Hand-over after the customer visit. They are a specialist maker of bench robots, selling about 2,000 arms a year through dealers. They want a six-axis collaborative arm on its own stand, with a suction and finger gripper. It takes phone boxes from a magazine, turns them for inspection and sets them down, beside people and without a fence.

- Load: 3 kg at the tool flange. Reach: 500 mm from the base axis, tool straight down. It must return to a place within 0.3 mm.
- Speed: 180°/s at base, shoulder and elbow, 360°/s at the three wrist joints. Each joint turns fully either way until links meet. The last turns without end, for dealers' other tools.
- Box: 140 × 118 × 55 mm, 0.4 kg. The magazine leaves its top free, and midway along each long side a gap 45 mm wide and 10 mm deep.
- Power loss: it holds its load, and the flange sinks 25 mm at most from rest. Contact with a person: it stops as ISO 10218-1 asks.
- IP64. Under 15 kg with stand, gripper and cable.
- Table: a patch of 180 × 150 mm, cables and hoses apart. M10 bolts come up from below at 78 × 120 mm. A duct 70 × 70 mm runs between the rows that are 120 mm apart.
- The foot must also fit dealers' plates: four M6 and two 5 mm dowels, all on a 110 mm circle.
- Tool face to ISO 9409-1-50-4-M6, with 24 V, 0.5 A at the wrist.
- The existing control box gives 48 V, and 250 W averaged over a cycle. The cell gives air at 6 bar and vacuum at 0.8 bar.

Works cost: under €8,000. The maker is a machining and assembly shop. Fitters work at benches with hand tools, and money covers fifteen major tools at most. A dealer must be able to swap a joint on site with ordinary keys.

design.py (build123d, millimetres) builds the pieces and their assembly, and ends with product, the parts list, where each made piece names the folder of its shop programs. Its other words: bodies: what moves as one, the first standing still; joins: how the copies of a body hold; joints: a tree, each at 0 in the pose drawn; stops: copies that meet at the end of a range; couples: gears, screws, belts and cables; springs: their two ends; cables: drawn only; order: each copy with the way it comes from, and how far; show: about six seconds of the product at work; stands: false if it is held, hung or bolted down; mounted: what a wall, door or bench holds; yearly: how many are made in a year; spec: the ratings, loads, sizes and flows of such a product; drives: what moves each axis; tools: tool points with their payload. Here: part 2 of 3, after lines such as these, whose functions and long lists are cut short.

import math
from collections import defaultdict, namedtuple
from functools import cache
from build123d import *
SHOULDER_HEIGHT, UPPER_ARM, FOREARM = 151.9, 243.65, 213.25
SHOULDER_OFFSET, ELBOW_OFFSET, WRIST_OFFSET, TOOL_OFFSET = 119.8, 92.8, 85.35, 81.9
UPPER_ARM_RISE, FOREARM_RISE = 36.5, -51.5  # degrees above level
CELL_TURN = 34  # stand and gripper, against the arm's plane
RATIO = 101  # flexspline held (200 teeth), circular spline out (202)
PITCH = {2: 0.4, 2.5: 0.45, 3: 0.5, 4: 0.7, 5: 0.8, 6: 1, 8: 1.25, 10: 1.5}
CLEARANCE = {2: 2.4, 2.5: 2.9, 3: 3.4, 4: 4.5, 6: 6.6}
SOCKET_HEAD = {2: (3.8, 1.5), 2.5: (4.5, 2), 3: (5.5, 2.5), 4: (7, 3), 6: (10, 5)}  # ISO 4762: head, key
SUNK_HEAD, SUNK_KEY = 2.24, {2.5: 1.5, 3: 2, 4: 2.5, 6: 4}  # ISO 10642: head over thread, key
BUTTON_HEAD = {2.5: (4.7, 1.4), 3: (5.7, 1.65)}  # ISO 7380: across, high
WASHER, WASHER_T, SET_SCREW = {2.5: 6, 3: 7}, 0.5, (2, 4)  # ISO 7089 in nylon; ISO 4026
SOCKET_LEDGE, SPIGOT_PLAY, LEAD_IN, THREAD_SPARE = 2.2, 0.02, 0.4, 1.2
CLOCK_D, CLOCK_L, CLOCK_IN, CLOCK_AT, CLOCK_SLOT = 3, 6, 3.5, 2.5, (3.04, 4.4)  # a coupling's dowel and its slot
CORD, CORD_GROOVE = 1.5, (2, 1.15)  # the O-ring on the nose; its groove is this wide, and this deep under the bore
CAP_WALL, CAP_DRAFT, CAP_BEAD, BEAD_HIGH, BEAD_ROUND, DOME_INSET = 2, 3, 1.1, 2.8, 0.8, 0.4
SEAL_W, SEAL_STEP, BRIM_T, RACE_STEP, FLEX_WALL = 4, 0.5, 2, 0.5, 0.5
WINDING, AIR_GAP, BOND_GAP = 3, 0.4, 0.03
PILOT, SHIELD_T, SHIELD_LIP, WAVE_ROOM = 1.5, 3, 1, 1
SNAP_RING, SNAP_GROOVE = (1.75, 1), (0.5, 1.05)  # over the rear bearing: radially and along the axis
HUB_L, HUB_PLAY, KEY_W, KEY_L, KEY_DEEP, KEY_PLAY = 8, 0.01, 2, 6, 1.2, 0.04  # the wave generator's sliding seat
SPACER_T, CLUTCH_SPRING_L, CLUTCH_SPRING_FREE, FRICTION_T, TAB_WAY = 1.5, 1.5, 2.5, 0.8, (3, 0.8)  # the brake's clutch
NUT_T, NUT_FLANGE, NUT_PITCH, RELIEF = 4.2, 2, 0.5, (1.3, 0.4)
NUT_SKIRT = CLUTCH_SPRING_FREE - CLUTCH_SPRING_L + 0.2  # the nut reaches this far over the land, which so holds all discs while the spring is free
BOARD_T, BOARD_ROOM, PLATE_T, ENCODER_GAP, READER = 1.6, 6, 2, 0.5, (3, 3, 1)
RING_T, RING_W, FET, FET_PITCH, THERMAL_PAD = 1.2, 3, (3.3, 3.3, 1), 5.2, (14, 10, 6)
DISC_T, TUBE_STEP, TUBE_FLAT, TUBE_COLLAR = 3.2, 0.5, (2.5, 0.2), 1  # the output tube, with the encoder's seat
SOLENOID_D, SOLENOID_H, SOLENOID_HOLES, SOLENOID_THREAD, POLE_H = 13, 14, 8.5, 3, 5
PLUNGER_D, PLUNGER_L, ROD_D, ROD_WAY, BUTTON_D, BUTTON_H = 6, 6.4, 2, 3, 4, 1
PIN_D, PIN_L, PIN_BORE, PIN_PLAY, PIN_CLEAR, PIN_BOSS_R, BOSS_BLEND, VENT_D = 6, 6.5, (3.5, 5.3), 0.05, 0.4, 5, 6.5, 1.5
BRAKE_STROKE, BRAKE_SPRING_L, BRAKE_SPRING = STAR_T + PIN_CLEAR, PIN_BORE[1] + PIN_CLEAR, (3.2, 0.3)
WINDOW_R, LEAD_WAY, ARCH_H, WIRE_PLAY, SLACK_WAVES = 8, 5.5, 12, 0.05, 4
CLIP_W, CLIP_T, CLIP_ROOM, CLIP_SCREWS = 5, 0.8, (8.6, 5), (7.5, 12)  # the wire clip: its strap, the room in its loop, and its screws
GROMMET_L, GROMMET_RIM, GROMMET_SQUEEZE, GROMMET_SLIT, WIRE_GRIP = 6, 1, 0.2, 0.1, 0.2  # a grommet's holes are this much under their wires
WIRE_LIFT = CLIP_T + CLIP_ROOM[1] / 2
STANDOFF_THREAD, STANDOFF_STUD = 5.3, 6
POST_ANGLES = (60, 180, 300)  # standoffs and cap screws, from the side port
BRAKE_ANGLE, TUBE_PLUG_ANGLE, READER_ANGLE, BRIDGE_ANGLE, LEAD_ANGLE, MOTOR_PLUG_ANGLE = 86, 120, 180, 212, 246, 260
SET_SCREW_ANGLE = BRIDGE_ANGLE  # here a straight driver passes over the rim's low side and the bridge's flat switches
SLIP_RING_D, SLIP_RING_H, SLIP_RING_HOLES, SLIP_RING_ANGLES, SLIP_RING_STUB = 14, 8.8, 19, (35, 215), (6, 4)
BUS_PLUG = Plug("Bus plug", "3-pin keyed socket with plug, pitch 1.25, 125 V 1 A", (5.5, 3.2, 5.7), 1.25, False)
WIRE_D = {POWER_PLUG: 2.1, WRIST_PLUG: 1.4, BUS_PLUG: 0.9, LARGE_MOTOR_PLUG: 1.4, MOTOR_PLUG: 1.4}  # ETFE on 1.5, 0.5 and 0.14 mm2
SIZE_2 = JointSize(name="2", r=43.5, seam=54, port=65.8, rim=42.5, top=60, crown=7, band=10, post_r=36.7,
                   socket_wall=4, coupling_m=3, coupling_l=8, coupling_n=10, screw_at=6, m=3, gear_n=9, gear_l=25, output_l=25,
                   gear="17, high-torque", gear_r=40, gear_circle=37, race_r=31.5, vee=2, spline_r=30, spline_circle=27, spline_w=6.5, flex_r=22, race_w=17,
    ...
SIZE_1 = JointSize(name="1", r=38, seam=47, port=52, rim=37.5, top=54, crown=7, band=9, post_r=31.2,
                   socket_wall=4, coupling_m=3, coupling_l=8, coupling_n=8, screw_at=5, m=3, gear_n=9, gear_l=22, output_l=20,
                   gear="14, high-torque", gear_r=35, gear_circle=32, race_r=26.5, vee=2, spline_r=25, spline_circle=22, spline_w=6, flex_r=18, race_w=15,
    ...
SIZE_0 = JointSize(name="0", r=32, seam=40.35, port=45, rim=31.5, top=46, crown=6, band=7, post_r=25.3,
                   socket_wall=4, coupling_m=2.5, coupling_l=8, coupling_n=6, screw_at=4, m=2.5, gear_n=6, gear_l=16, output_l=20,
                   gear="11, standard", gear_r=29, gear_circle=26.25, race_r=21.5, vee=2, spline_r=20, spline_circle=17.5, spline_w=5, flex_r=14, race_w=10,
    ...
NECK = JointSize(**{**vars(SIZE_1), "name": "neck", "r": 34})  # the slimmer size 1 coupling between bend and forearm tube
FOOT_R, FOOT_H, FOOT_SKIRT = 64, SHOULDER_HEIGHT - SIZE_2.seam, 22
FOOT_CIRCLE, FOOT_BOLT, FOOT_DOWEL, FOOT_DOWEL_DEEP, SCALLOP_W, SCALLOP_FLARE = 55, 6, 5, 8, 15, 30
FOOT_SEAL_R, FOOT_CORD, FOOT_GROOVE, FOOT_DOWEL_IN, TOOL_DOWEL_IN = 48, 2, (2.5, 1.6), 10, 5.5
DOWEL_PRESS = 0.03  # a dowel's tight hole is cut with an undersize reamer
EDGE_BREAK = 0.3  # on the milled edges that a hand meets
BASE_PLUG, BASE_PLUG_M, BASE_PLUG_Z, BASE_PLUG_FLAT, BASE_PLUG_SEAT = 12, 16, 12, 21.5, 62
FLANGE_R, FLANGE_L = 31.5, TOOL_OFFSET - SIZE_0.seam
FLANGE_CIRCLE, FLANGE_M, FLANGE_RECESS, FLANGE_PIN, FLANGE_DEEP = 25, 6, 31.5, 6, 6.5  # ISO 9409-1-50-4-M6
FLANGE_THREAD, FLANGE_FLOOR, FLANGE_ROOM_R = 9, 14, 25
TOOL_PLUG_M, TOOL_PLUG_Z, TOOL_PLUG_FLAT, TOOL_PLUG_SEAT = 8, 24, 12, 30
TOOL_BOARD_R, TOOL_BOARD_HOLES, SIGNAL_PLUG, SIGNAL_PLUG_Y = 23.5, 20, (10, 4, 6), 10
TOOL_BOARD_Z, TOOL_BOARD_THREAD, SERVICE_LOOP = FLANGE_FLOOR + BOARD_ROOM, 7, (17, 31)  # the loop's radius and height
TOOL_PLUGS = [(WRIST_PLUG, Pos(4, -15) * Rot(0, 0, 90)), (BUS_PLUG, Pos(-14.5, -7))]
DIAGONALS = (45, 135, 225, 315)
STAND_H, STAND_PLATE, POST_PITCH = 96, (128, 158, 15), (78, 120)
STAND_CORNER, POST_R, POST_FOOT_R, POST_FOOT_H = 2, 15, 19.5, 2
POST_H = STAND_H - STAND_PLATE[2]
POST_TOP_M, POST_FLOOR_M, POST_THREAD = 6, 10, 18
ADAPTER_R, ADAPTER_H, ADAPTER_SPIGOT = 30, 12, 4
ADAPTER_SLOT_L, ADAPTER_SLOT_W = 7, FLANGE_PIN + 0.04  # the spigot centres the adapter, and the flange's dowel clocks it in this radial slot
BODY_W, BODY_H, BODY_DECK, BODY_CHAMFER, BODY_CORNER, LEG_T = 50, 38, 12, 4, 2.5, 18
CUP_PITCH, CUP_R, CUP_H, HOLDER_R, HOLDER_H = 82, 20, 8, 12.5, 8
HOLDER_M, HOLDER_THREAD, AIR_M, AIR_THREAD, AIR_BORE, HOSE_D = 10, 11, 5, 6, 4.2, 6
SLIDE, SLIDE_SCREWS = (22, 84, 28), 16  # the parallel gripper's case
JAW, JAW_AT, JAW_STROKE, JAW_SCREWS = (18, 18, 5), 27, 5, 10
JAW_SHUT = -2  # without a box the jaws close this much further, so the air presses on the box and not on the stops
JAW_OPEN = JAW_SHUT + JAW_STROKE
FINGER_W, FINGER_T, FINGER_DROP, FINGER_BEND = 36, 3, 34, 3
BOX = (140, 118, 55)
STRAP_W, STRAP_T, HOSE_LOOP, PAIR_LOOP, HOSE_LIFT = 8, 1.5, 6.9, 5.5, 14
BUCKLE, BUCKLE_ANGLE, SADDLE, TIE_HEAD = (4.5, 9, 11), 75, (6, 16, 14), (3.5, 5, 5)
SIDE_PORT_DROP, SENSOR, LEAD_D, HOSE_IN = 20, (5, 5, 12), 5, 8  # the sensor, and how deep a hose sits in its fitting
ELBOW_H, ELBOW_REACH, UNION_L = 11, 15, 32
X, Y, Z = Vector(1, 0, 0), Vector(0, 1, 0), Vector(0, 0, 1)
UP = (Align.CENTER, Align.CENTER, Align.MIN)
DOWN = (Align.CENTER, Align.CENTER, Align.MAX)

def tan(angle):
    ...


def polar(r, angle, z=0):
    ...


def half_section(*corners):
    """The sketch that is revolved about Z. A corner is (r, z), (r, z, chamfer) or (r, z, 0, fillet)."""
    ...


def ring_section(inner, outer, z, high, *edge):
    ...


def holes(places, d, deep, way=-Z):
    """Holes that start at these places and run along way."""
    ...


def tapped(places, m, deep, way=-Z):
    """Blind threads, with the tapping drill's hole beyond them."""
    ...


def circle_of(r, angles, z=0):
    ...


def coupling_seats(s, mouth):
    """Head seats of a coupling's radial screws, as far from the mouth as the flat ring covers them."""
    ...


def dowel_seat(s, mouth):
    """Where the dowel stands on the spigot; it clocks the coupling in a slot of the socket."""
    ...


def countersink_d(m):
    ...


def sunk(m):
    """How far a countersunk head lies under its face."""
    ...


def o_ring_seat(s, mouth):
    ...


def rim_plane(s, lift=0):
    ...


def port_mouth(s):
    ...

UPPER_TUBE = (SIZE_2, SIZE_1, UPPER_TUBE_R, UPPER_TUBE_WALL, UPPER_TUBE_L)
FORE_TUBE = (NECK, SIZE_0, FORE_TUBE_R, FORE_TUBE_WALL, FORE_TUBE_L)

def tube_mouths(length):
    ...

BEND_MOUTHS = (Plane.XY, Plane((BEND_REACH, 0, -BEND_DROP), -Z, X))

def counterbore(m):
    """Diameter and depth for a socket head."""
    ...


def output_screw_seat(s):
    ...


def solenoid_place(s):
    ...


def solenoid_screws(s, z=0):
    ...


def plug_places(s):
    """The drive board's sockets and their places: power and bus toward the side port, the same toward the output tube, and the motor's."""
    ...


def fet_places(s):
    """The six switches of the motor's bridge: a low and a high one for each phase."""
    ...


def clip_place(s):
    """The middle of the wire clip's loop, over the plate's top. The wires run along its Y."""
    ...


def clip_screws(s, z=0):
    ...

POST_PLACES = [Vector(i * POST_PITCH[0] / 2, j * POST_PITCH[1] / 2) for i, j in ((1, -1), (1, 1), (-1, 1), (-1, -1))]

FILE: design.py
CUP_PLACES = circle_of(CUP_PITCH / 2, (180, 0))
CUP_PORTS = [(Plane(CUP_PLACES[0], Y, Z), BODY_H - HOLDER_THREAD), (Plane(CUP_PLACES[1] - Vector(0, BODY_W / 2, SIDE_PORT_DROP), Z, -Y), BODY_W / 2 + 3)]


def make_stand_plate():
    with BuildPart() as plate:
        with BuildSketch():
            RectangleRounded(*STAND_PLATE[:2], STAND_CORNER)
        extrude(amount=-STAND_PLATE[2])
        chamfer(plate.edges().filter_by(Plane.XY), EDGE_BREAK)
        with Locations(POST_PLACES):
            CounterSinkHole(CLEARANCE[POST_TOP_M] / 2, countersink_d(POST_TOP_M) / 2, STAND_PLATE[2], 90)
        holes(circle_of(FOOT_CIRCLE, DIAGONALS), FOOT_BOLT, STAND_PLATE[2])
        holes(circle_of(FOOT_CIRCLE, (0, 180)), FOOT_DOWEL - DOWEL_PRESS, FOOT_DOWEL_IN)
        holes(circle_of(FOOT_CIRCLE, (0, 180)), FOOT_DOWEL - 0.2, FOOT_DOWEL_IN + 1)
    return plate.part


def stand_post_section():
    return half_section((0, 0), (POST_FOOT_R, 0), (POST_FOOT_R, POST_FOOT_H, 0.5), (POST_R, POST_FOOT_H, 0, 1), (POST_R, POST_H, 0.5), (0, POST_H))


def make_stand_post():
    with BuildPart() as post:
        revolve(stand_post_section(), Axis.Z)
        tapped([(0, 0, POST_H)], POST_TOP_M, POST_THREAD)
        tapped([(0, 0, 0)], POST_FLOOR_M, POST_THREAD, Z)  # for the bolt from under the cell's table
    return post.part


def adapter_section():
    spigot = FLANGE_RECESS / 2 - SPIGOT_PLAY
    return half_section((0, -ADAPTER_H), (ADAPTER_R, -ADAPTER_H, 0.5), (ADAPTER_R, 0, 0.5), (spigot, 0), (spigot, ADAPTER_SPIGOT, 0.5), (0, ADAPTER_SPIGOT))


def make_gripper_adapter():
    with BuildPart() as adapter:  # mates with ISO 9409-1-50-4-M6
        revolve(adapter_section(), Axis.Z)
        holes(circle_of(FLANGE_CIRCLE, DIAGONALS), CLEARANCE[FLANGE_M], ADAPTER_H)
        with BuildSketch():
            with Locations((0, FLANGE_CIRCLE)):
                SlotOverall(ADAPTER_SLOT_L, ADAPTER_SLOT_W, rotation=90)
        extrude(amount=-TOOL_DOWEL_IN, mode=Mode.SUBTRACT)
    return adapter.part


def make_gripper_body():
    with BuildPart() as body:  # a bridge: the deck carries the parallel gripper, each leg a suction cup; its edges are broken by tumbling
        Box(CUP_PITCH + LEG_T, BODY_W, BODY_H, align=DOWN)
        chamfer(body.edges().filter_by(Axis.Y).group_by(Axis.Z)[-1], BODY_CHAMFER)
        with BuildSketch():
            RectangleRounded(CUP_PITCH + LEG_T, BODY_W, BODY_CORNER)
        extrude(amount=-BODY_H, mode=Mode.INTERSECT)
        with Locations((0, 0, -BODY_DECK)):
            Box(CUP_PITCH - LEG_T, BODY_W, BODY_H, align=DOWN, mode=Mode.SUBTRACT)
        holes(circle_of(FLANGE_CIRCLE, DIAGONALS), CLEARANCE[FLANGE_M], BODY_DECK)
        holes(circle_of(FLANGE_CIRCLE, DIAGONALS, -BODY_DECK), *counterbore(FLANGE_M), Z)
        holes(circle_of(SLIDE_SCREWS / 2, (90, 270)), 4, BODY_DECK)
        tapped([p - Z * BODY_H for p in CUP_PLACES], HOLDER_M, HOLDER_THREAD, Z)
        holes([CUP_PLACES[1] - Z * BODY_H], AIR_BORE, BODY_H - SIDE_PORT_DROP + 4, Z)
        for port, deep in CUP_PORTS:
            holes([port.origin], AIR_BORE, deep, -port.z_dir)
            holes([port.origin], AIR_M, AIR_THREAD, -port.z_dir)
    return body.part


FINGER_ARM = BOX[1] / 2 - JAW_AT + JAW[1] / 2  # from the face that grips back to the end on the jaw


def make_finger():
    with BuildPart() as finger:  # the origin is the corner between the face that grips and the face on the jaw
        with BuildSketch(Plane.YZ) as side:
            Polygon((-FINGER_ARM, 0), (-FINGER_ARM, -FINGER_T), (0, -FINGER_T), (0, -FINGER_DROP), (FINGER_T, -FINGER_DROP), (FINGER_T, 0), align=None)
            fillet(side.vertices().sort_by_distance((0, -FINGER_T, 0))[0], FINGER_BEND)
            fillet(side.vertices().sort_by_distance((FINGER_T, 0, 0))[0], FINGER_BEND + FINGER_T)
        extrude(amount=FINGER_W / 2, both=True)
        holes([(x, JAW_AT - BOX[1] / 2, 0) for x in (-JAW_SCREWS / 2, JAW_SCREWS / 2)], CLEARANCE[3], FINGER_T)
    return finger.part


# ================================================================ bought parts
# Screws, bearings and O-rings have their standards' sizes. Gears, motors, encoders, solenoids, plugs and air parts are envelopes of their class
@cache
def make_screw(standard, m, length):
    shank = [(0, -length), (m / 2, -length, 0.12 * m)]
    if standard == "ISO4762":
        head, key = SOCKET_HEAD[m]
        top, corners = m, [(m / 2, 0), (head / 2, 0), (head / 2, m, 0.1 * m)]
    elif standard == "ISO10642":
        key, top, corners = SUNK_KEY[m], 0, [(m / 2, (1 - SUNK_HEAD) * m / 2), (SUNK_HEAD * m / 2, 0)]
    elif standard == "ISO4026":
        key, top, corners = 0.45 * m, 0, [(m / 2, 0, 0.1 * m)]
    else:
        (head, top), key = BUTTON_HEAD[m], SUNK_KEY[m]
        corners = [(m / 2, 0), (head / 2, 0), (head / 2, 0.2 * top), (0.4 * head, 0.65 * top), (0.24 * head, top)]
    with BuildPart() as screw:
        revolve(half_section(*shank, *corners, (0, top)), Axis.Z)
        with BuildSketch(Plane.XY.offset(top)):
            RegularPolygon(key / 2, 6, major_radius=False)
        extrude(amount=-0.45 * m, mode=Mode.SUBTRACT)
    return screw.part


def make_ring(inner, outer, high):
    with BuildPart() as ring:
        revolve(ring_section(inner, outer, 0, high), Axis.Z)
    return ring.part


def make_block(length, wide, high):
    with BuildPart() as block:
        Box(length, wide, high, align=UP)
    return block.part


def make_dowel(d, length):
    with BuildPart() as dowel:
        revolve(ring_section(0, d / 2, 0, length, 0.1 * d), Axis.Z)
    return dowel.part


def make_bearing_inner(s):
    return make_ring(s.journal_r, s.journal_r + 1.45, s.bearing_w)


def make_bearing_outer(s):
    with BuildPart() as ring:
        revolve(ring_section(s.journal_r + 1.5, s.bearing_r, 0, s.bearing_w, 0.3), Axis.Z)
    return ring.part


def raceway(s, r):
    """The vee in which the crossed rollers run."""
    z = s.z_race + s.race_w / 2
    return [(r, z - s.vee), (r + s.vee, z), (r, z + s.vee)]


def make_outer_race(s):
    with BuildPart() as race:
        z, bore = s.z_race + RACE_STEP, s.race_r + 0.06
        revolve(half_section((bore, z), (s.gear_r - SPIGOT_PLAY, z, 0.3), (s.gear_r - SPIGOT_PLAY, s.z_brim), (bore, s.z_brim), *raceway(s, bore)[::-1]), Axis.Z)
        holes(circle_of(s.gear_circle, s.gear_angles, s.z_brim), CLEARANCE[s.m], s.race_w)
    return race.part


def make_inner_race(s):
    with BuildPart() as race:
        top = s.z_race + s.race_w
        revolve(half_section((s.flex_r + 1, s.z_race), (s.race_r, s.z_race), *raceway(s, s.race_r), (s.race_r, top), (s.flex_r + 1, top)), Axis.Z)
        holes(circle_of(s.spline_circle, s.output_angles, s.z_race), s.m, 2 * s.m + 1, Z)
    return race.part


def make_circular_spline(s):
    with BuildPart() as spline:
        revolve(ring_section(s.flex_r + 0.1, s.spline_r, s.z_spline, s.spline_w, LEAD_IN), Axis.Z)
        holes(circle_of(s.spline_circle, s.output_angles, s.z_race), CLEARANCE[s.m], s.spline_w)
    return spline.part


def make_flexspline(s):
    bore, mouth, web = s.flex_r - FLEX_WALL, s.z_generator, s.z_brim + 0.4
    with BuildPart() as hat:
        revolve(half_section((bore, mouth), (s.flex_r, mouth), (s.flex_r, web), (s.race_r + 0.5, web), (s.race_r + 0.5, s.z_brim),
                             (s.gear_r - SPIGOT_PLAY, s.z_brim), (s.gear_r - SPIGOT_PLAY, s.z_shoulder, LEAD_IN), (s.race_r + 0.5, s.z_shoulder),
                             (s.race_r + 0.5, web + FLEX_WALL), (bore, web + FLEX_WALL)), Axis.Z)
        holes(circle_of(s.gear_circle, s.gear_angles, s.z_shoulder), CLEARANCE[s.m], BRIM_T)
    return hat.part


def make_wave_generator(s):
    rim, hub, nose = s.flex_r - FLEX_WALL - 0.05, s.seat_r + 2.5, s.journal_r + 1.4
    with BuildPart() as generator:  # its hub lies between the shaft's collar and the front bearing's inner ring; the oval with its thin ball bearing is drawn round
        revolve(half_section((s.seat_r, s.z_spline), (nose, s.z_spline), (nose + 0.5, s.z_generator), (rim, s.z_generator, 0.3), (rim, s.z_race + 0.5, 0.3),
                             (hub, s.z_race + 0.5), (hub, s.z_collar), (s.seat_r, s.z_collar, LEAD_IN)), Axis.Z)
        with Locations((s.seat_r, 0, s.z_key)):
            Box(KEY_W, KEY_W + KEY_PLAY, HUB_L, mode=Mode.SUBTRACT)
    return generator.part


def make_key(s):
    with BuildPart() as key:
        with BuildSketch(Plane((s.seat_r - KEY_DEEP, 0, s.z_key), Z, X)):
            SlotOverall(KEY_L, KEY_W)
        extrude(amount=KEY_W)
    return key.part


def make_stator(s):
    bore, iron, coil = s.rotor_r + AIR_GAP, s.stator_r - BOND_GAP, s.stator_r - 2
    with BuildPart() as stator:
        revolve(half_section((bore, 0), (bore + 0.6, 0), (bore + 0.6, -WINDING, 0, 1), (coil, -WINDING, 0, 1), (coil, 0), (iron, 0, 0.3), (iron, s.stack),
                             (coil, s.stack), (coil, s.stack + WINDING, 0, 1), (bore + 0.6, s.stack + WINDING, 0, 1), (bore + 0.6, s.stack), (bore, s.stack)), Axis.Z)
    return stator.part


def make_rotor(s):
    with BuildPart() as rotor:
        revolve(half_section((s.seat_r, 0, LEAD_IN), (s.rotor_r, 0), (s.rotor_r, s.stack), (s.seat_r, s.stack)), Axis.Z)
        with PolarLocations(s.rotor_r, 10):  # the gaps between its ten magnets
            Box(3, 1, s.stack, align=UP, mode=Mode.SUBTRACT)
    return rotor.part


def make_seal(shaft_r, bore_r):
    lip, wall = shaft_r - 0.2, bore_r - 1.2
    with BuildPart() as seal:  # its open side, at the top, faces the grease
        revolve(half_section((lip + 0.6, 0), (bore_r + 0.15, 0), (bore_r + 0.15, SEAL_W, 0.3), (wall, SEAL_W), (wall, 1.2),
                             (lip + 1.5, 1.2), (lip + 1.1, SEAL_W - 0.5), (lip, SEAL_W - 0.5), (lip, SEAL_W - 1.5)), Axis.Z)
    return seal.part


def make_lip_seal(s):
    return make_seal(s.gear_r - SEAL_W, s.gear_r + SEAL_STEP)


def make_shaft_seal(s):
    return make_seal(s.collar_r, s.gland_r)


def make_wave_washer(s):
    return make_ring(s.bearing_r - 2.5, s.bearing_r - 0.5, WAVE_ROOM + 0.2)  # 2 high when free; drawn as a flat ring, a little into the bearing that it presses


def make_snap_ring(s):
    (wide, thick), outer = SNAP_RING, s.bearing_r + SNAP_GROOVE[0]
    with BuildPart() as ring:
        revolve(ring_section(outer - wide, outer, 0, thick), Axis.Z, 335)
    return ring.part


def make_o_ring(r, cord=CORD):
    with BuildPart() as ring:
        Torus(r, cord / 2)
    return ring.part


def make_clutch_spring(s):
    return make_ring(s.journal_r + 0.3, s.clutch_r - 0.3, CLUTCH_SPRING_L)  # drawn as a plain ring of its fitted height


def make_coupling_o_ring(s):
    return make_o_ring(s.nose_r - CORD / 2)  # drawn as sold; it is stretched 1% into its groove, and the bore squeezes it 23%


def make_sealing_washer(m):
    return make_ring(m / 2 + 0.1, WASHER[m] / 2, WASHER_T)


def make_solenoid():
    with BuildPart() as solenoid:
        revolve(half_section((ROD_D / 2 + 0.05, 0), (SOLENOID_D / 2, 0), (SOLENOID_D / 2, SOLENOID_H, 0.5), (BUTTON_D / 2 + 0.05, SOLENOID_H),
                             (BUTTON_D / 2 + 0.05, POLE_H + 1), (ROD_D / 2 + 0.05, POLE_H + 1)), Axis.Z)
        holes([(0, 0, POLE_H)], PLUNGER_D + 0.1, PLUNGER_L + BRAKE_STROKE, Z)
        holes(circle_of(SOLENOID_HOLES / 2, (90, 270)), 2, SOLENOID_THREAD, Z)
    return solenoid.part


def make_plunger():
    tip, back, button = SIZE_0.z_pin - SIZE_0.z_parts, POLE_H + PLUNGER_L, SOLENOID_H + BUTTON_H
    with BuildPart() as plunger:  # drawn pulled in, its rod holding the brake pin down; with the cap off, a finger on its button does the same
        revolve(half_section((0, tip), (ROD_D / 2, tip, 0.2), (ROD_D / 2, POLE_H), (PLUNGER_D / 2, POLE_H), (PLUNGER_D / 2, back), (BUTTON_D / 2, back),
                             (BUTTON_D / 2, button, 0.3), (0, button)), Axis.Z)
    return plunger.part


def make_brake_spring():
    outer, wire = BRAKE_SPRING
    return make_ring(outer / 2 - wire, outer / 2, BRAKE_SPRING_L)


def make_encoder_ring(s):
    with BuildPart() as ring:
        revolve(half_section((s.encoder_r - RING_W, 0, 0.3), (s.encoder_r, 0), (s.encoder_r, RING_T), (s.encoder_r - RING_W, RING_T)), Axis.Z)
    return ring.part


def make_encoder_disc(s):
    with BuildPart() as disc:
        revolve(half_section((s.tube_r, -DISC_T / 2, 0.15), (s.encoder_r, -DISC_T / 2), (s.encoder_r, DISC_T / 2), (s.tube_r, DISC_T / 2)), Axis.Z)
        holes([(0, 0, 0)], SET_SCREW[0], s.encoder_r, X)
    return disc.part


def make_wire_clip():
    wide, high = (size + 2 * CLIP_T for size in CLIP_ROOM)
    with BuildPart() as clip:  # its screws draw the two tabs together, and so the loop shut on the grommet
        with BuildSketch(Plane.XZ):
            SlotOverall(wide, high)
            with Locations((0, -WIRE_LIFT)):
                Rectangle(CLIP_SCREWS[1] + CLIP_W / 2, 2 * CLIP_T, align=(Align.MAX, Align.MIN))
            SlotOverall(*CLIP_ROOM, mode=Mode.SUBTRACT)
        extrude(amount=CLIP_W / 2, both=True)
        holes([(-x, 0, -WIRE_LIFT) for x in CLIP_SCREWS], CLEARANCE[2], 2 * CLIP_T, Z)
    return clip.part


def row_place(plug, power):
    """The middle and the pitch of a lead's wires, in a row in which the power pair lies beside the three bus wires."""
    pitch = {kind: WIRE_D[kind] + WIRE_PLAY for kind in (power, BUS_PLUG)}
    return pitch[power] if plug is BUS_PLUG else -1.5 * pitch[BUS_PLUG], pitch[plug]


def wire_seats(power):
    """A grommet's five holes along X, each tight on its own wire, and the slit through which they are laid in."""
    with BuildSketch(mode=Mode.PRIVATE) as seats:
        for plug, count in ((power, 2), (BUS_PLUG, 3)):
            middle, pitch = row_place(plug, power)
            with Locations((middle, 0)), GridLocations(pitch, 0, count, 1):
                Circle((WIRE_D[plug] - WIRE_GRIP) / 2)
        with Locations((middle + pitch, 0)):
            Rectangle(2 * CLIP_ROOM[0], GROMMET_SLIT, align=(Align.MAX, Align.CENTER))
    return seats.sketch


def make_clip_grommet(power):
    with BuildPart() as grommet:
        with BuildSketch(Plane.XZ):
            SlotOverall(*(size + 2 * GROMMET_SQUEEZE for size in CLIP_ROOM))
            add(wire_seats(power), mode=Mode.SUBTRACT)
        extrude(amount=CLIP_W / 2, both=True)
    return grommet.part


def make_tube_grommet(s):
    r = s.tube_r - 1 + GROMMET_SQUEEZE
    with BuildPart() as grommet:  # in the output tube's mouth; the wires' pull draws its rim against the tube
        revolve(half_section((0, -GROMMET_RIM), (r + GROMMET_RIM, -GROMMET_RIM), (r + GROMMET_RIM, 0), (r, 0), (r, GROMMET_L, 0.6), (0, GROMMET_L)), Axis.Z)
        extrude(wire_seats(s.tube_plug), GROMMET_L, both=True, mode=Mode.SUBTRACT)
    return grommet.part


def make_tube_bush(s):
    with BuildPart() as bush:
        revolve(half_section((s.tube_r + 0.02, -1), (s.tube_r + 2.5, -1), (s.tube_r + 2.5, 0), (s.tube_r + 1.02, 0), (s.tube_r + 1.02, PLATE_T, 0.3), (s.tube_r + 0.02, PLATE_T)), Axis.Z)
    return bush.part


def make_standoff(m, length, stud):
    with BuildPart() as standoff:
        with BuildSketch():
            RegularPolygon(m - 0.5, 6, major_radius=False, rotation=30)
        extrude(amount=length)
        Cylinder(m / 2, stud, align=DOWN)
        holes([(0, 0, length)], m, STANDOFF_THREAD)
    return standoff.part


def make_plug(length, wide, high):
    with BuildPart() as plug:  # socket and plug, mated, with the rib that keys them
        Box(length, wide, high, align=UP)
        with Locations([(x, -wide / 2, high) for x in (-length / 2, length / 2)]):
            Box(0.75 * length, wide / 3, high / 2, mode=Mode.SUBTRACT)
    return plug.part


def make_slip_ring_case():
    with BuildPart() as case:
        with BuildSketch():
            SlotCenterToCenter(SLIP_RING_HOLES, 5, rotation=SLIP_RING_ANGLES[0])
        extrude(amount=2.5)
        Cylinder(SLIP_RING_D / 2, SLIP_RING_H, align=UP)
        holes([(0, 0, 0)], 2 * SIZE_0.tube_r - 1.9, SLIP_RING_H - 1, Z)
        holes(circle_of(SLIP_RING_HOLES / 2, SLIP_RING_ANGLES), CLEARANCE[2], 2.5, Z)
    return case.part


def make_slip_ring_rotor():
    (stub, long), r = SLIP_RING_STUB, SIZE_0.tube_r - 1
    with BuildPart() as rotor:
        revolve(half_section((0, -long), (stub / 2, -long, 0.3), (stub / 2, 0), (r, 0), (r, SLIP_RING_H - 1.1), (0, SLIP_RING_H - 1.1)), Axis.Z)
    return rotor.part


def make_slip_ring_sleeve():
    return make_ring(SLIP_RING_STUB[0] / 2 - 0.15, SIZE_0.tube_r - 0.85, SLIP_RING_STUB[1] - 0.5)


def make_panel_connector(m, pins, panel_m):
    with BuildPart() as connector:
        with BuildSketch():
            RegularPolygon(panel_m / 2 + 1, 6, major_radius=False)
        extrude(amount=3)
        revolve(ring_section(0, panel_m / 2, -0.7 * panel_m, 0.7 * panel_m + 1, 0.4), Axis.Z)
        revolve(ring_section(0, m / 2, 1, m, 0.4), Axis.Z)
        holes([(0, 0, m + 1)], m - 2, 6)
        with Locations(circle_of(m / 4, range(0, 360, 360 // pins), m - 5)):
            Cylinder(m / 24, 5, align=UP)
    return connector.part


def make_cup_holder():
    with BuildPart() as holder:
        revolve(half_section((AIR_BORE / 2, -HOLDER_H - 3), (6, -HOLDER_H - 3, 0.5), (6, -HOLDER_H), (HOLDER_R, -HOLDER_H, 0.5), (HOLDER_R, 0, 0.5),
                             (HOLDER_M / 2, 0), (HOLDER_M / 2, 8, 0.8), (AIR_BORE / 2, 8)), Axis.Z)
        with Locations((0, HOLDER_R + 1), (0, -HOLDER_R - 1)):  # spanner flats
            Box(20, 5, 10, mode=Mode.SUBTRACT)
    return holder.part


def make_suction_cup():
    with BuildPart() as cup:
        revolve(half_section((5.9, 0), (5.9, -3.5), (HOLDER_R, -4.5), (CUP_R - 2, -CUP_H), (CUP_R, -CUP_H), (CUP_R, 1.5 - CUP_H), (HOLDER_R + 2, 0, 0, 3)), Axis.Z)
    return cup.part


SLIDE_PORTS = [Plane((-SLIDE[0] / 2, 9 - SLIDE[1] / 2, -8), Z, -X), Plane((0, -SLIDE[1] / 2, -5), Z, -Y)]


def jaw_rail(play):
    """The section of the T-shaped guide in which the jaws run."""
    with BuildSketch(Plane.XZ, mode=Mode.PRIVATE) as rail:
        Rectangle(8 + 2 * play, 3, align=(Align.CENTER, Align.MIN))
        with Locations((0, 3.5)):
            Rectangle(12 + 2 * play, 3 + 2 * play)
    return rail.sketch


def make_gripper_case():
    with BuildPart() as case:
        Box(*SLIDE, align=DOWN)
        chamfer(case.edges().filter_by(Axis.Z), 1)
        for side in (-1, 1):
            guide = Pos(0, side * (JAW_AT + (JAW_SHUT + JAW_OPEN) / 2), -SLIDE[2] - 0.05) * jaw_rail(0.05)
            extrude(guide, (JAW[1] + JAW_STROKE) / 2, both=True, mode=Mode.SUBTRACT)
        holes(circle_of(SLIDE_SCREWS / 2, (90, 270)), CLEARANCE[4], SLIDE[2])
        holes(circle_of(SLIDE_SCREWS / 2, (90, 270), -SLIDE[2]), counterbore(4)[0], 6, Z)
        for port in SLIDE_PORTS:
            holes([port.origin], AIR_M, AIR_THREAD, -port.z_dir)
    return case.part

def make_gripper_jaw():
    with BuildPart() as jaw:
        Box(JAW[0], JAW[1], JAW[2] - 0.05, align=DOWN)
        extrude(jaw_rail(0), JAW[1] / 2, both=True)
        holes([(x, 0, -JAW[2]) for x in (-JAW_SCREWS / 2, JAW_SCREWS / 2)], 3, 4.5, Z)
    return jaw.part


def make_air_elbow():
    with BuildPart() as elbow:  # the thread points down, the hose leaves along X
        revolve(half_section((0, -4), (AIR_M / 2, -4, 0.5), (AIR_M / 2, 0), (4, 0), (4, ELBOW_H), (0, ELBOW_H)), Axis.Z)
        with BuildSketch():
            RegularPolygon(4.5, 6, major_radius=False)
        extrude(amount=3.5)
        with Locations(Plane((0, 0, ELBOW_H), z_dir=X)):
            add(push_in_sleeve(-5.5, ELBOW_REACH, both=False))
        holes([(0, 0, ELBOW_H)], 2.5, ELBOW_H + 4)
    return elbow.part


def push_in_sleeve(start, end, both=True):
    """The barrel of a push-in fitting along Z, with its release collar at one end or at both."""
    collar = [(5.5, end - 3, 0.5), (4, end - 3), (4, end - 1.5), (5.2, end - 1.5), (5.2, end), (HOSE_D / 2, end)]
    other = [(r, start + end - z, *edge) for r, z, *edge in collar[::-1]] if both else [(HOSE_D / 2, -2), (0, -2), (0, start), (5.5, start, 0, 4)]
    with BuildPart(mode=Mode.PRIVATE) as sleeve:
        revolve(half_section(*other, *collar), Axis.Z)
    return sleeve.part


def make_air_union():
    return push_in_sleeve(-UNION_L / 2, UNION_L / 2)


def make_air_branch(tee):
    with BuildPart() as fitting:  # a union elbow or tee: the hoses leave along Z and along X
        add(make_air_union() if tee else push_in_sleeve(-5.5, ELBOW_REACH, both=False))
        with Locations(Plane((0, 0, 0), z_dir=X)):
            Cylinder(5, ELBOW_REACH, align=UP)
        holes([(0, 0, 0)], HOSE_D - 1, ELBOW_REACH, X)
        holes([(6, 0, 0)], HOSE_D, ELBOW_REACH, X)
        holes([(0, 0, -UNION_L / 2 if tee else -2)], HOSE_D, UNION_L, Z)
    return fitting.part


def make_sensor_plug():
    end = [(LEAD_D / 2, UNION_L / 2), (4, UNION_L / 2), (5.2, UNION_L / 2 - 3), (5.2, 1.5), (4.5, 1)]
    with BuildPart() as plug:
        revolve(half_section(*end, *[(r, -z) for r, z in end[::-1]]), Axis.Z)
    return plug.part


def make_strap(r):
    with BuildPart() as strap:  # round the link, with a buckle, and a saddle and loop for the hose bundle on its X side
        with BuildSketch():
            Circle(r + STRAP_T)
            Rectangle(r + HOSE_LIFT, 14, align=(Align.MIN, Align.CENTER))
            with Locations((r + HOSE_LIFT, 0)):
                Circle(HOSE_LOOP + STRAP_T)
                Circle(HOSE_LOOP, mode=Mode.SUBTRACT)
            Circle(r - 0.05, mode=Mode.SUBTRACT)
        extrude(amount=STRAP_W / 2, both=True)
        for size, angle, at in ((BUCKLE, BUCKLE_ANGLE, r), (SADDLE, 0, r), (TIE_HEAD, 0, r + HOSE_LIFT + HOSE_LOOP + 0.5)):
            with PolarLocations(at + size[0] / 2, 1, angle):
                Box(*size)
    return strap.part


def make_hose_tie(r):
    with BuildPart() as tie:
        revolve(ring_section(r, r + 1, -1.8, 3.6), Axis.Z)
        with Locations((r + 2, 0)):
            Box(*TIE_HEAD)
    return tie.part


# ================================================================ where each copy stands
LINKS = ["base", "shoulder", "upper arm", "forearm", "wrist 1", "wrist 2", "tool"]
PLACES, BODIES, PIECES = defaultdict(list), {link: [] for link in LINKS}, {}
JOINS, JOINTS, COUPLES, DRIVES, STOPS, SPRINGS, ORDER, CLOSING, CABLES = [], [], [], [], [], [], [], [], []


def put(piece, at, body):
    """Places a copy of a piece on a body, and gives the copy's name."""
    PLACES[piece].append(at)
    copy = f"{piece}-{len(PLACES[piece])}"
    BODIES.setdefault(body, []).append(copy)
    return copy


def made(piece, material, finish, **more):
    PIECES[piece] = {"folder": piece.lower().replace(" ", "_"), "material": material, "finish": finish, **more}
    return piece


def bought(piece, sold_as, material=None, finish=None, grams=None, **more):
    PIECES[piece] = {k: v for k, v in dict(bought=sold_as, material=material, finish=finish, grams=grams, **more).items() if v}
    return piece


def thread(d, start, end, male=False, pitch=None):
    return {"male": male, "d": d, "pitch": pitch or PITCH[d], "from": list(start), "to": list(end)}


def screw(standard, m, length):
    kind = {"ISO4762": "Socket", "ISO10642": "Countersunk", "ISO7380": "Button", "ISO4026": "Set"}[standard]
    return bought(f"{kind} screw M{m}x{length}", f"{standard} M{m}x{length}", finish="blackened steel" if standard == "ISO4762" else "stainless steel")


def standoff(m, length, stud=STANDOFF_STUD):
    return bought(f"Standoff M{m}x{length}+{stud}", f"hexagon standoff M{m} x {length}, male-female, stud {stud}", "brass", "nickel",
                  threads=[thread(m, (0, 0, 0), (0, 0, -stud), True), thread(m, (0, 0, length), (0, 0, length - STANDOFF_THREAD))])


def socket_for(plug):
    return bought(plug.piece, plug.sold_as, "PA6", "white plastic")


def step(copies, way=None, travel=130):
    names = [copies] if isinstance(copies, str) else list(copies)
    return {"put": names, "from": list(way), "travel": travel} if way is not None else {"put": names}


def group(name, steps, way, travel=130):
    return [{"group": name, "steps": steps}, step("@" + name, way, travel)]


GREY, BLUE, BARE = "#6b6a66 paint", "#9ccbdc plastic", "aluminium"
AL6061, A380 = "aluminium 6061-T6", "aluminium A380"


def fit_spigot(s, mouth, spigot, body):
    """Gives the steps in which a spigot gets its dowel, and the O-ring in the groove of its nose."""
    seat = dowel_seat(s, mouth)
    dowel = put(bought("Coupling dowel", f"ISO2338 {CLOCK_D}x{CLOCK_L}"), seat.offset(-CLOCK_IN).location, body)
    o_ring = put(bought(f"Coupling O-ring {s.name}", f"ORING {2 * (s.nose_r - CORD):g}x{CORD}"), o_ring_seat(s, mouth).location, body)
    JOINS.append([dowel, spigot, "press"])
    return [step(dowel, seat.z_dir, 10), step(o_ring, -mouth.z_dir, 10)]


def couple_up(s, mouth, socket, body):
    """Drives the coupling's screws, and stretches the flat ring over them."""
    for seat in coupling_seats(s, mouth):
        ORDER.append(step(put(screw("ISO10642", s.coupling_m, s.coupling_l), seat.offset(-sunk(s.coupling_m)).location, body), seat.z_dir, 14))
    ring = put(made(f"Flat ring {s.name}", "rubber NBR", "black rubber"), mouth.location, body)
    JOINS.append([ring, socket, "press"])  # it is held by its own stretch
    ORDER.append(step(ring, -mouth.z_dir, s.band + 1))


def build_joint(name, s, case, out, on_case, on_out, now):
    """One joint module. case and out are the frames of its housing and its output; now is the controller's angle in this pose.
    Gives the housing's name and the steps in which the module goes together; its cap goes on later, when the wires are plugged."""
    on_rotor, up, down, n = f"{name} rotor", case.z_dir, -case.z_dir, s.name
    fixed = lambda piece, at=Location(): put(piece, case.location * at, on_case)
    turning = lambda piece, at=Location(): put(piece, out.location * at, on_out)
    spinning = lambda piece, at=Location(): put(piece, case.location * at, on_rotor)
    at_z = lambda z: Pos(0, 0, z)
    on_posts = lambda piece, z: [fixed(piece, Rot(0, 0, a) * Pos(s.post_r, 0, z)) for a in POST_ANGLES]
    gear = f"strain wave reducer size {s.gear} hat type, 200/202 teeth, with crossed roller bearing"
    motor = f"frameless servo motor {2 * s.stator_r} x {s.stack}, 48 V, {s.nm_per_amp} Nm/A"
    brake = f"tubular push solenoid {SOLENOID_D} x {SOLENOID_H} with solder pins, 100 ohm, 48 V for 50 ms then 0.5 W, 2.5 N at stroke {BRAKE_STROKE:g}"
    bearing = f"BEARING {s.bearing}"

    housing = fixed(made(f"Housing {n}", A380, GREY))
    stator = fixed(bought(f"Stator {n}", motor, "steel", "copper", s.grams["stator"]), at_z(s.z_stator))
    flexspline = fixed(bought(f"Flexspline {n}", gear, "steel", "steel", s.grams["flexspline"]))
    outer_race = fixed(bought(f"Outer race {n}", gear, "steel", "steel", s.grams["outer race"]))
    race_threads = [thread(s.m, p, p + Z * (2 * s.m + 1)) for p in circle_of(s.spline_circle, s.output_angles, s.z_race)]
    inner_race = turning(bought(f"Inner race {n}", gear, "steel", "steel", s.grams["inner race"], threads=race_threads))
    spline = turning(bought(f"Circular spline {n}", gear, "steel", "blackened steel", s.grams["spline"]))
    generator = spinning(bought(f"Wave generator {n}", gear, "steel", "steel", s.grams["generator"]))
    gear_screws = [fixed(screw("ISO4762", s.m, s.gear_l), Pos(p) * Rot(180, 0, 0)) for p in circle_of(s.gear_circle, s.gear_angles, s.z_race + RACE_STEP)]

    shaft = spinning(made(f"Motor shaft {n}", "alloy steel 42CrMo4", "steel", threads=[thread(s.nut_m, Z * (s.z_nut + NUT_T), Z * s.z_land, True, NUT_PITCH)]))
    rotor = spinning(bought(f"Rotor {n}", motor, "steel", "nickel", s.grams["rotor"]), at_z(s.z_stator))
    key = spinning(bought(f"Shaft key {n}", f"parallel key DIN 6885 A {KEY_W} x {KEY_W} x {KEY_L}, size {n} joint", "steel", "steel"))
    inner, outer = bought(f"Bearing inner {n}", bearing), bought(f"Bearing outer {n}", bearing)
    front = [spinning(inner, at_z(s.z_front)), turning(outer, at_z(s.z_front))]
    rear = [spinning(inner, at_z(s.z_rear)), fixed(outer, at_z(s.z_rear))]
    snap_ring = fixed(bought(f"Snap ring {n}", f"snap ring SB {2 * s.bearing_r} for bores, a circlip without lugs", "spring steel", "blackened steel", flexible=True), at_z(s.z_spacer))

    seal = fixed(bought(f"Lip seal {n}", f"rotary lip seal {2 * (s.gear_r - SEAL_W)} x {2 * (s.gear_r + SEAL_STEP):g} x {SEAL_W} NBR", "rubber NBR", "black rubber"), at_z(s.z_seal))
    shaft_seal = fixed(bought(f"Shaft seal {n}", f"springless rotary lip seal {2 * s.collar_r:g} x {2 * s.gland_r} x {SEAL_W} NBR", "rubber NBR", "black rubber"),
                       at_z(s.z_shoulder + SEAL_W) * Rot(180, 0, 0))
    flange = turning(made(f"Output flange {n}", "aluminium 7075-T6", BARE))
    flat = Plane(case.location * Rot(0, 0, SET_SCREW_ANGLE))  # the tube is bonded into the fitted flange with its flat toward the rim's low side
    tube = put(made(f"Output tube {n}", "stainless steel 303", "stainless steel"), flat.location, on_out)
    washer = turning(bought(f"Wave washer {n}", f"bearing preload wave washer for a {2 * s.bearing_r} bore, free height 2, {s.preload} N at {WAVE_ROOM}",
                            "spring steel", "blackened steel", flexible=True), at_z(s.z_front - WAVE_ROOM))
    output_screws = [turning(screw("ISO4762", s.m, s.output_l), Pos(p) * Rot(180, 0, 0)) for p in circle_of(s.spline_circle, s.output_angles, output_screw_seat(s))]
    slide_ring = turning(made(f"Slide ring {n}", "PTFE", "light grey plastic"), at_z(-s.seam))

    shield = fixed(made(f"End shield {n}", AL6061, BARE), at_z(s.z_shield))
    z_deck = s.z_shield + SHIELD_T
    low_posts = on_posts(standoff(s.m, round(s.z_board - z_deck), STANDOFF_STUD + 2), z_deck)
    # A wave spring clamps the star wheel between two bronze washers that are keyed to the shaft. At a friction of 0.2 the joints slip at 83, 41 and 14 Nm by size;
    # oiled (0.12) they still hold the arm with its payload, and at 0.28 they slip before the gear's momentary limit
    on_star, on_pin = f"{name} clutch", f"{name} brake"
    spacer = spinning(made(f"Brake spacer {n}", AL6061, BARE), at_z(s.z_spacer))
    clutch_spring = spinning(bought(f"Clutch spring {n}", f"nested wave spring for a {2 * s.journal_r:g} shaft, free height {CLUTCH_SPRING_FREE}, {s.clutch_newtons} N at {CLUTCH_SPRING_L}",
                                    "spring steel", "blackened steel"), at_z(s.z_spacer + SPACER_T))
    linings = [spinning(made(f"Friction washer {n}", "phosphor bronze", "bronze"), at_z(z - FRICTION_T)) for z in (s.z_star, s.z_nut)]
    star = put(made(f"Star wheel {n}", "stainless spring steel 301", "stainless steel"), case.location * at_z(s.z_star) * Rot(0, 0, BRAKE_ANGLE + 180 / s.teeth), on_star)
    nut = spinning(made(f"Clutch nut {n}", "stainless steel 303", "stainless steel", threads=[thread(s.nut_m, Z * NUT_T, Z * NUT_SKIRT, pitch=NUT_PITCH)]), at_z(s.z_nut))
    ring = spinning(bought(f"Motor encoder ring {n}", f"absolute axial magnetic encoder ring, bore {2 * (s.encoder_r - RING_W)}", "steel", "black plastic", 2), at_z(s.z_ring))
    guide = Plane(case.location * Pos(polar(s.star_r, BRAKE_ANGLE, s.z_guide)))
    pin = put(made(f"Brake pin {n}", "stainless steel 420", "stainless steel", folder="brake_pin"), guide.offset(PIN_CLEAR).location, on_pin)
    spring = put(bought(f"Brake spring {n}", f"compression spring {BRAKE_SPRING[1]} x {BRAKE_SPRING[0]}, free length 10.5, 0.33 N/mm", "spring steel", "steel", flexible=True),
                 guide.location, on_case)
    solenoid = fixed(bought(f"Brake solenoid {n}", brake, "steel", "zinc steel", 10, threads=[thread(2, p, p + Z * SOLENOID_THREAD) for p in circle_of(SOLENOID_HOLES / 2, (90, 270))]),
                     at_z(s.z_parts) * solenoid_place(s))
    plunger = put(bought("Brake plunger", brake, "steel", "steel"), case.location * at_z(s.z_parts) * solenoid_place(s), on_pin)
    brake_screws = [fixed(screw("ISO4762", 2, 4), Pos(p) * Rot(180, 0, 0)) for p in solenoid_screws(s, s.z_board)]

    board = fixed(made(f"Drive board {n}", "FR4", "green"), at_z(s.z_board))
    on_board = [*[fixed(bought("Power MOSFET", "power MOSFET CSD19537Q3, 100 V", "epoxy", "black plastic", 0.03), at_z(s.z_parts) * at) for at in fet_places(s)],
                fixed(bought("Output encoder reader", "absolute magnetic encoder read head, 3.3 V", "epoxy", "black plastic", 0.1), Pos(polar(s.reader_r, READER_ANGLE, s.z_parts))),
                *[fixed(socket_for(plug), at_z(s.z_parts) * at) for plug, at in plug_places(s)]]
    reader = fixed(bought("Motor encoder reader", "fast absolute magnetic encoder read head, 3.3 V", "epoxy", "black plastic", 0.1), Pos(polar(s.reader_r, READER_ANGLE, s.z_board - READER[2])))
    mid_posts = on_posts(standoff(s.m, BOARD_ROOM), s.z_parts)
    hub = flat.offset(s.z_disc + DISC_T / 2)
    disc = put(bought(f"Output encoder disc {n}", f"absolute magnetic encoder disc, bore {2 * s.tube_r}", "steel", "steel", 8,
                      threads=[thread(SET_SCREW[0], (s.encoder_r, 0, 0), (s.tube_r, 0, 0))]), hub.location, on_out)
    set_screw = put(screw("ISO4026", *SET_SCREW), hub.location * Plane((s.tube_r - TUBE_FLAT[1] + SET_SCREW[1], 0, 0), z_dir=X).location, on_out)
    pad = fixed(bought("Thermal pad", "self-adhesive thermal gap pad 14 x 10 x 6", "silicone", "grey rubber", 2), Rot(0, 0, BRIDGE_ANGLE) * Pos(s.bridge_r, 0, s.z_parts + FET[2]))
    plate = fixed(made(f"Heat sink plate {n}", "aluminium 5052-H32", BARE), at_z(s.z_plate))
    bush = fixed(bought(f"Tube bush {n}", f"flanged polymer plain bush {2 * s.tube_r} x {2 * s.tube_r + 2}", "acetal (POM)", "black plastic", 0.3), at_z(s.z_plate))
    top_posts = on_posts(standoff(s.m, s.top_standoff), s.z_plate + PLATE_T)

    JOINS.extend([[stator, housing, "glue"], [rotor, shaft, "glue"], [ring, nut, "glue"], [tube, flange, "glue"], [generator, shaft, "glue"],
                  [front[0], shaft, "press"], [rear[0], shaft, "press"], [rear[1], shield, "press"], [seal, housing, "press"], [shaft_seal, housing, "press"],
                  [bush, plate, "press"], *[[pad, fet, "glue"] for fet in on_board[:6]], *[[part, board, "solder"] for part in (*on_board, reader, solenoid)]])
    # Both shaft bearings are sealed. The rear one is pressed into the end shield by its outer ring, with retaining compound against creep when warm, and is shut in by the snap ring;
    # it goes onto the shaft by its inner ring. The shaft's collar enters its guide in the bulkhead before the magnets reach the stator's iron; seal and gear follow from the other end.
    # The wave generator slides on in plain view, with retaining compound, and the front bearing is pressed up to it while the shaft's other end stands on an anvil
    steps = [step(housing), step(stator, up),
             *group(f"{name} shaft", [step(shaft), step(rotor, up), step(key, case.x_dir, 20), *group(f"{name} shield", [step(shield), step(rear, up), step(snap_ring, up)], up),
                                      *[step(part, up) for part in (spacer, clutch_spring, linings[0], star, linings[1], nut, ring)]], up),
             step(low_posts, up), step(shaft_seal, down), step([flexspline, outer_race, inner_race, spline], down), step(gear_screws, down),
             step(generator, down), step(front, down), step(seal, down),
             *group(f"{name} output", [step(flange), step(washer, up)], down), step(output_screws, down), step(tube, down), step(slide_ring, down),
             *fit_spigot(s, out.offset(-s.seam), flange, on_out), step(spring, up), step(pin, up),
             *group(f"{name} board", [step(board), step(on_board, up), step(reader, down), step([solenoid, plunger], up), step(brake_screws, down)], up), step(mid_posts, up),
             step(disc, up), step(set_screw, hub.x_dir, s.r), step(pad, up),
             *group(f"{name} plate", [step(plate), step(bush, down)], up), step(top_posts, up)]
    if now is None:  # the endless axis
        unit, top = "slip ring, 4 ways, 48 V 2 A", s.z_plate + PLATE_T
        slip = [fixed(bought("Slip ring case", unit, "PA6", "black plastic", 3), at_z(top)), turning(bought("Slip ring rotor", unit, "PA6", "brass", 2), at_z(top))]
        sleeve = turning(bought("Slip ring sleeve", "silicone tube 5.7 x 8.3, cut to length", "silicone", "grey rubber"), at_z(top - SLIP_RING_STUB[1]))
        JOINS.extend([sleeve, on, "press"] for on in (slip[1], tube))
        steps += [*group("slip ring", [step(slip), step(sleeve, down)], up),
                  step([fixed(screw("ISO4762", 2, 5), Pos(p)) for p in circle_of(SLIP_RING_HOLES / 2, SLIP_RING_ANGLES, top + 2.5)], up)]
    else:  # the lead is threaded and plugged, and each wire is gripped at both ends of the length that twists
        top, wires = s.z_plate + PLATE_T, f"2 x {WIRE_D[s.tube_plug]} and 3 x {WIRE_D[BUS_PLUG]} mm wires"
        clip = fixed(bought("Wire clip", "screw-down P-clip for flat cable", "PA6", "white plastic", flexible=True), at_z(top) * clip_place(s))
        liner = fixed(bought(f"Clip grommet {WIRE_D[s.tube_plug]}", f"slit flat five-hole grommet for {wires}", "rubber NBR", "black rubber"), at_z(top) * clip_place(s))
        bung = put(bought(f"Tube grommet {n}", f"slit five-hole gland insert for {wires}, for a {2 * s.tube_r - 2} bore", "rubber NBR", "black rubber"),
                   clocked(case, WIRE_ROWS[on_out]).offset(s.z_grommet).location, on_out)
        JOINS.extend([[liner, clip, "clamp"], [bung, tube, "press"]])
        steps += [step(bung, down), *group(f"{name} clip", [step(clip), step(liner, within(case, Plane(clip_place(s))).y_dir, 10)], up),
                  step([fixed(screw("ISO4762", 2, 4), Pos(p)) for p in clip_screws(s, top + 2 * CLIP_T)], up)]

    gasket = fixed(made(f"Cap gasket {n}", "rubber EPDM", "grey rubber"), rim_plane(s).location)
    cap = fixed(made(f"Cap {n}", "PC-ABS", BLUE))
    washers = on_posts(bought(f"Sealing washer M{s.m}", f"NYLON M{s.m}"), s.z_boss + CAP_WALL)
    JOINS.append([gasket, cap, "glue"])  # the gasket is self-adhesive, and is stuck on the cap's rim on the bench
    CLOSING.extend(group(f"{name} cap", [step(cap), step(gasket, down, 35)], up, 35))
    CLOSING.extend(step(part, up, 35) for part in (washers, on_posts(screw("ISO7380", s.m, 6), s.z_boss + CAP_WALL + WASHER_T)))

    carried = LINKS.index(on_case) > LINKS.index(on_out)  # base and shoulder turn their own housings
    on, moves = (on_out, on_case) if carried else (on_case, on_out)
    hinge = {"type": "hinge", "at": list(case.origin)}
    JOINTS.append({"name": name, "on": on, "moves": moves, "axis": list(up if carried else down), **hinge, **({} if now is None else {"range": [-360 - now, 360 - now]})})
    JOINTS.append({"name": on_rotor, "on": on_case, "moves": on_rotor, "axis": list(down), **hinge})
    JOINTS.append({"name": on_star, "on": on_rotor, "moves": on_star, "axis": list(down), **hinge, "holds_by": [linings[0], star]})
    JOINTS.append({"name": on_pin, "type": "slide", "on": on_case, "moves": on_pin, "at": list(guide.origin), "axis": list(up), "range": [0, BRAKE_STROKE]})
    STOPS.extend({"joint": on_pin, "at": at, "between": [plunger, solenoid]} for at in (0, BRAKE_STROKE))
    SPRINGS.append({"copy": spring, "from": [on_case, list(guide.origin)], "to": [on_pin, list(guide.offset(BRAKE_SPRING_L).origin)]})
    COUPLES.append({"follows": on_rotor, "drive": name, "ratio": RATIO, "between": [generator, spline], "unit": True})
    DRIVES.append({"joint": name, "by": [stator, rotor], "rated": s.rated, "peak": s.torque, "speed": s.speed, "brake": True})
    return housing, steps


# The centre of each joint, and its housing's frame
ALONG_UPPER, ALONG_FORE = (Vector(1, 0, tan(rise)).normalized() for rise in (UPPER_ARM_RISE, FOREARM_RISE))
BASE = Plane(Z * (STAND_H + SHOULDER_HEIGHT), -Y, Z)
SHOULDER = Plane(BASE.origin - Y * SHOULDER_OFFSET, ALONG_UPPER, -Y)
ELBOW = Plane(SHOULDER.origin + ALONG_UPPER * UPPER_ARM, -ALONG_UPPER, -Y)
WRIST_1 = Plane(ELBOW.origin + Y * ELBOW_OFFSET + ALONG_FORE * FOREARM, -ALONG_FORE, Y)
WRIST_2 = Plane(WRIST_1.origin - Y * WRIST_OFFSET, Y, -X)
WRIST_3 = Plane(WRIST_2.origin + X * WRIST_OFFSET, -X, Z)
STAND = Plane(Z * STAND_H, polar(1, CELL_TURN), Z)
TOOL = Plane(WRIST_3.origin - Z * TOOL_OFFSET, polar(1, CELL_TURN), Z)
BEND = Plane(ELBOW.origin + Y * SIZE_1.seam, ALONG_FORE, -Y)
WIRE_ROWS = {"base": STAND.x_dir, "shoulder": BASE.y_dir, "forearm": BEND.y_dir, "wrist 1": WRIST_2.y_dir, "wrist 2": WRIST_3.y_dir}  # how the wires lie side by side as they leave a tube for this link


def within(frame, plane):
    return Plane(frame.location * plane.location)


def clocked(frame, x_dir):
    return Plane(frame.origin, x_dir, frame.z_dir)


def build_stand():
    posts = [put(made("Stand post", AL6061, "black paint"), STAND.location * Pos(p - Z * STAND_H), "base") for p in POST_PLACES]
    plate = put(made("Stand plate", AL6061, BARE), STAND.location, "base")
    post_screws = [put(screw("ISO10642", POST_TOP_M, 30), STAND.location * Pos(p - Z * sunk(POST_TOP_M)), "base") for p in POST_PLACES]
    dowels = [put(bought("Foot dowel", f"ISO2338 {FOOT_DOWEL}x16"), STAND.location * Pos(p), "base") for p in circle_of(FOOT_CIRCLE, (0, 180), -FOOT_DOWEL_IN)]
    foot = put(made("Foot", AL6061, BARE), STAND.location, "base")
    bolts = [put(screw("ISO4762", FOOT_BOLT, 35), STAND.location * Pos(p), "base") for p in circle_of(FOOT_CIRCLE, DIAGONALS, FOOT_SKIRT)]
    plug = put(bought("Base connector", "M12 power panel connector, L-coded, 5 pins, 63 V 16 A", "brass", "nickel", 25, threads=[thread(BASE_PLUG_M, (0, 0, 0), (0, 0, -11), True, 1.5)]),
               STAND.location * Plane((0, BASE_PLUG_SEAT, BASE_PLUG_Z), z_dir=Y).location, "base")
    JOINS.extend([dowel, plate, "press"] for dowel in dowels)
    seal = put(bought("Foot O-ring", f"ORING {2 * FOOT_SEAL_R - FOOT_CORD}x{FOOT_CORD}"), STAND.offset(FOOT_GROOVE[1] / 2).location, "base")
    ORDER.extend([step(posts), step(plate, Z), step(post_screws, Z), step(dowels, Z), *group("foot", [step(foot), step(seal, -Z)], Z),
                  step(bolts, Z), step(plug, STAND.y_dir, 30)])
    return posts, foot


def build_arm(foot):
    def add_joint(name, s, case, x_out, on_case, on_out, now, way):
        housing, steps = build_joint(name, s, case, clocked(case, x_out), on_case, on_out, now)
        ORDER.extend(group(f"{name} joint", steps, way, 30))
        return housing, within(case, port_mouth(s))

    def add_tube(piece, sizes, frame, body):
        tube = put(made(piece, AL6061, BARE), frame.location, body)
        root, tip = [fit_spigot(s, within(frame, mouth), tube, body) for s, mouth in zip(sizes, tube_mouths(sizes[-1]))]
        ORDER.extend(group(piece.lower(), [step(tube), *root, *tip], frame.z_dir, 30))

    housing, mouth = add_joint("base", SIZE_2, BASE, STAND.x_dir, "shoulder", "base", -CELL_TURN, Z)
    couple_up(SIZE_2, STAND.offset(FOOT_H), foot, "base")
    shoulder, shoulder_mouth = add_joint("shoulder", SIZE_2, SHOULDER, BASE.z_dir, "upper arm", "shoulder", UPPER_ARM_RISE - 180, -Y)
    couple_up(SIZE_2, mouth, housing, "shoulder")
    add_tube("Upper tube", UPPER_TUBE, shoulder_mouth, "upper arm")
    couple_up(SIZE_2, shoulder_mouth, shoulder, "upper arm")
    housing, mouth = add_joint("elbow", SIZE_1, ELBOW, BEND.x_dir, "upper arm", "forearm", UPPER_ARM_RISE - FOREARM_RISE, ALONG_UPPER)
    couple_up(SIZE_1, mouth, housing, "upper arm")
    bend, neck = put(made("Elbow bend", A380, GREY), BEND.location, "forearm"), within(BEND, BEND_MOUTHS[1])
    ORDER.append(step(bend, Y, 30))
    couple_up(SIZE_1, BEND, bend, "forearm")
    add_tube("Forearm tube", FORE_TUBE, neck, "forearm")
    couple_up(NECK, neck, bend, "forearm")
    for k, (case, x_out, now) in enumerate(((WRIST_1, WRIST_2.z_dir, -90 - FOREARM_RISE), (WRIST_2, WRIST_3.z_dir, 90), (WRIST_3, TOOL.x_dir, None))):
        housing, mouth = add_joint(f"wrist {k + 1}", SIZE_0, case, x_out, LINKS[3 + k], LINKS[4 + k], now, -case.x_dir)
        couple_up(SIZE_0, mouth, housing, LINKS[3 + k])

    flange = put(made("Tool flange", AL6061, BARE), TOOL.location, "tool")
    posts = [put(standoff(2.5, BOARD_ROOM), TOOL.location * Pos(p), "tool") for p in circle_of(TOOL_BOARD_HOLES, (0, 180), FLANGE_FLOOR)]
    board = put(made("Tool board", "FR4", "green"), TOOL.offset(TOOL_BOARD_Z).location, "tool")
    screws = [put(screw("ISO7380", 2.5, 6), TOOL.location * Pos(p), "tool") for p in circle_of(TOOL_BOARD_HOLES, (0, 180), TOOL_BOARD_Z + BOARD_T)]
    plug = put(bought("Tool connector", "M8 panel connector, 8 pins, 30 V 1.5 A", "brass", "nickel", 6, threads=[thread(TOOL_PLUG_M, (0, 0, 0), (0, 0, -5), True, 1)]),
               TOOL.location * Plane((0, TOOL_PLUG_SEAT, TOOL_PLUG_Z), z_dir=Y).location, "tool")
    sockets = [*[put(socket_for(kind), TOOL.offset(TOOL_BOARD_Z + BOARD_T).location * at, "tool") for kind, at in TOOL_PLUGS],
               put(bought("Signal plug", "8-pin keyed socket with plug, pitch 1, 1 A", "PA6", "white plastic"), TOOL.location * Pos(0, SIGNAL_PLUG_Y, TOOL_BOARD_Z + BOARD_T), "tool")]
    JOINS.extend([socket, board, "solder"] for socket in sockets)
    ORDER.extend(group("tool flange", [step(flange), step(posts, Z), *group("tool board", [step(board), step(sockets, Z)], Z), step(screws, Z), step(plug, TOOL.y_dir, 20)], -Z, 30))
    couple_up(SIZE_0, TOOL.offset(FLANGE_L), flange, "tool")
    ORDER.extend(CLOSING)


Z_DECK, Z_LEGS = -ADAPTER_H - BODY_DECK, -ADAPTER_H - BODY_H
Z_JAWS, Z_BOX = Z_DECK - SLIDE[2] - 0.05, Z_LEGS - HOLDER_H - CUP_H
AIR_ELBOWS = [within(TOOL.offset(-ADAPTER_H), port) for port, _ in CUP_PORTS] + [within(TOOL.offset(Z_DECK), port) for port in SLIDE_PORTS]
JAW_SENSOR = TOOL.offset(Z_DECK).location * Pos((SENSOR[0] - SLIDE[0]) / 2 + 0.3, -(SLIDE[1] + SENSOR[1]) / 2, -SLIDE[2])
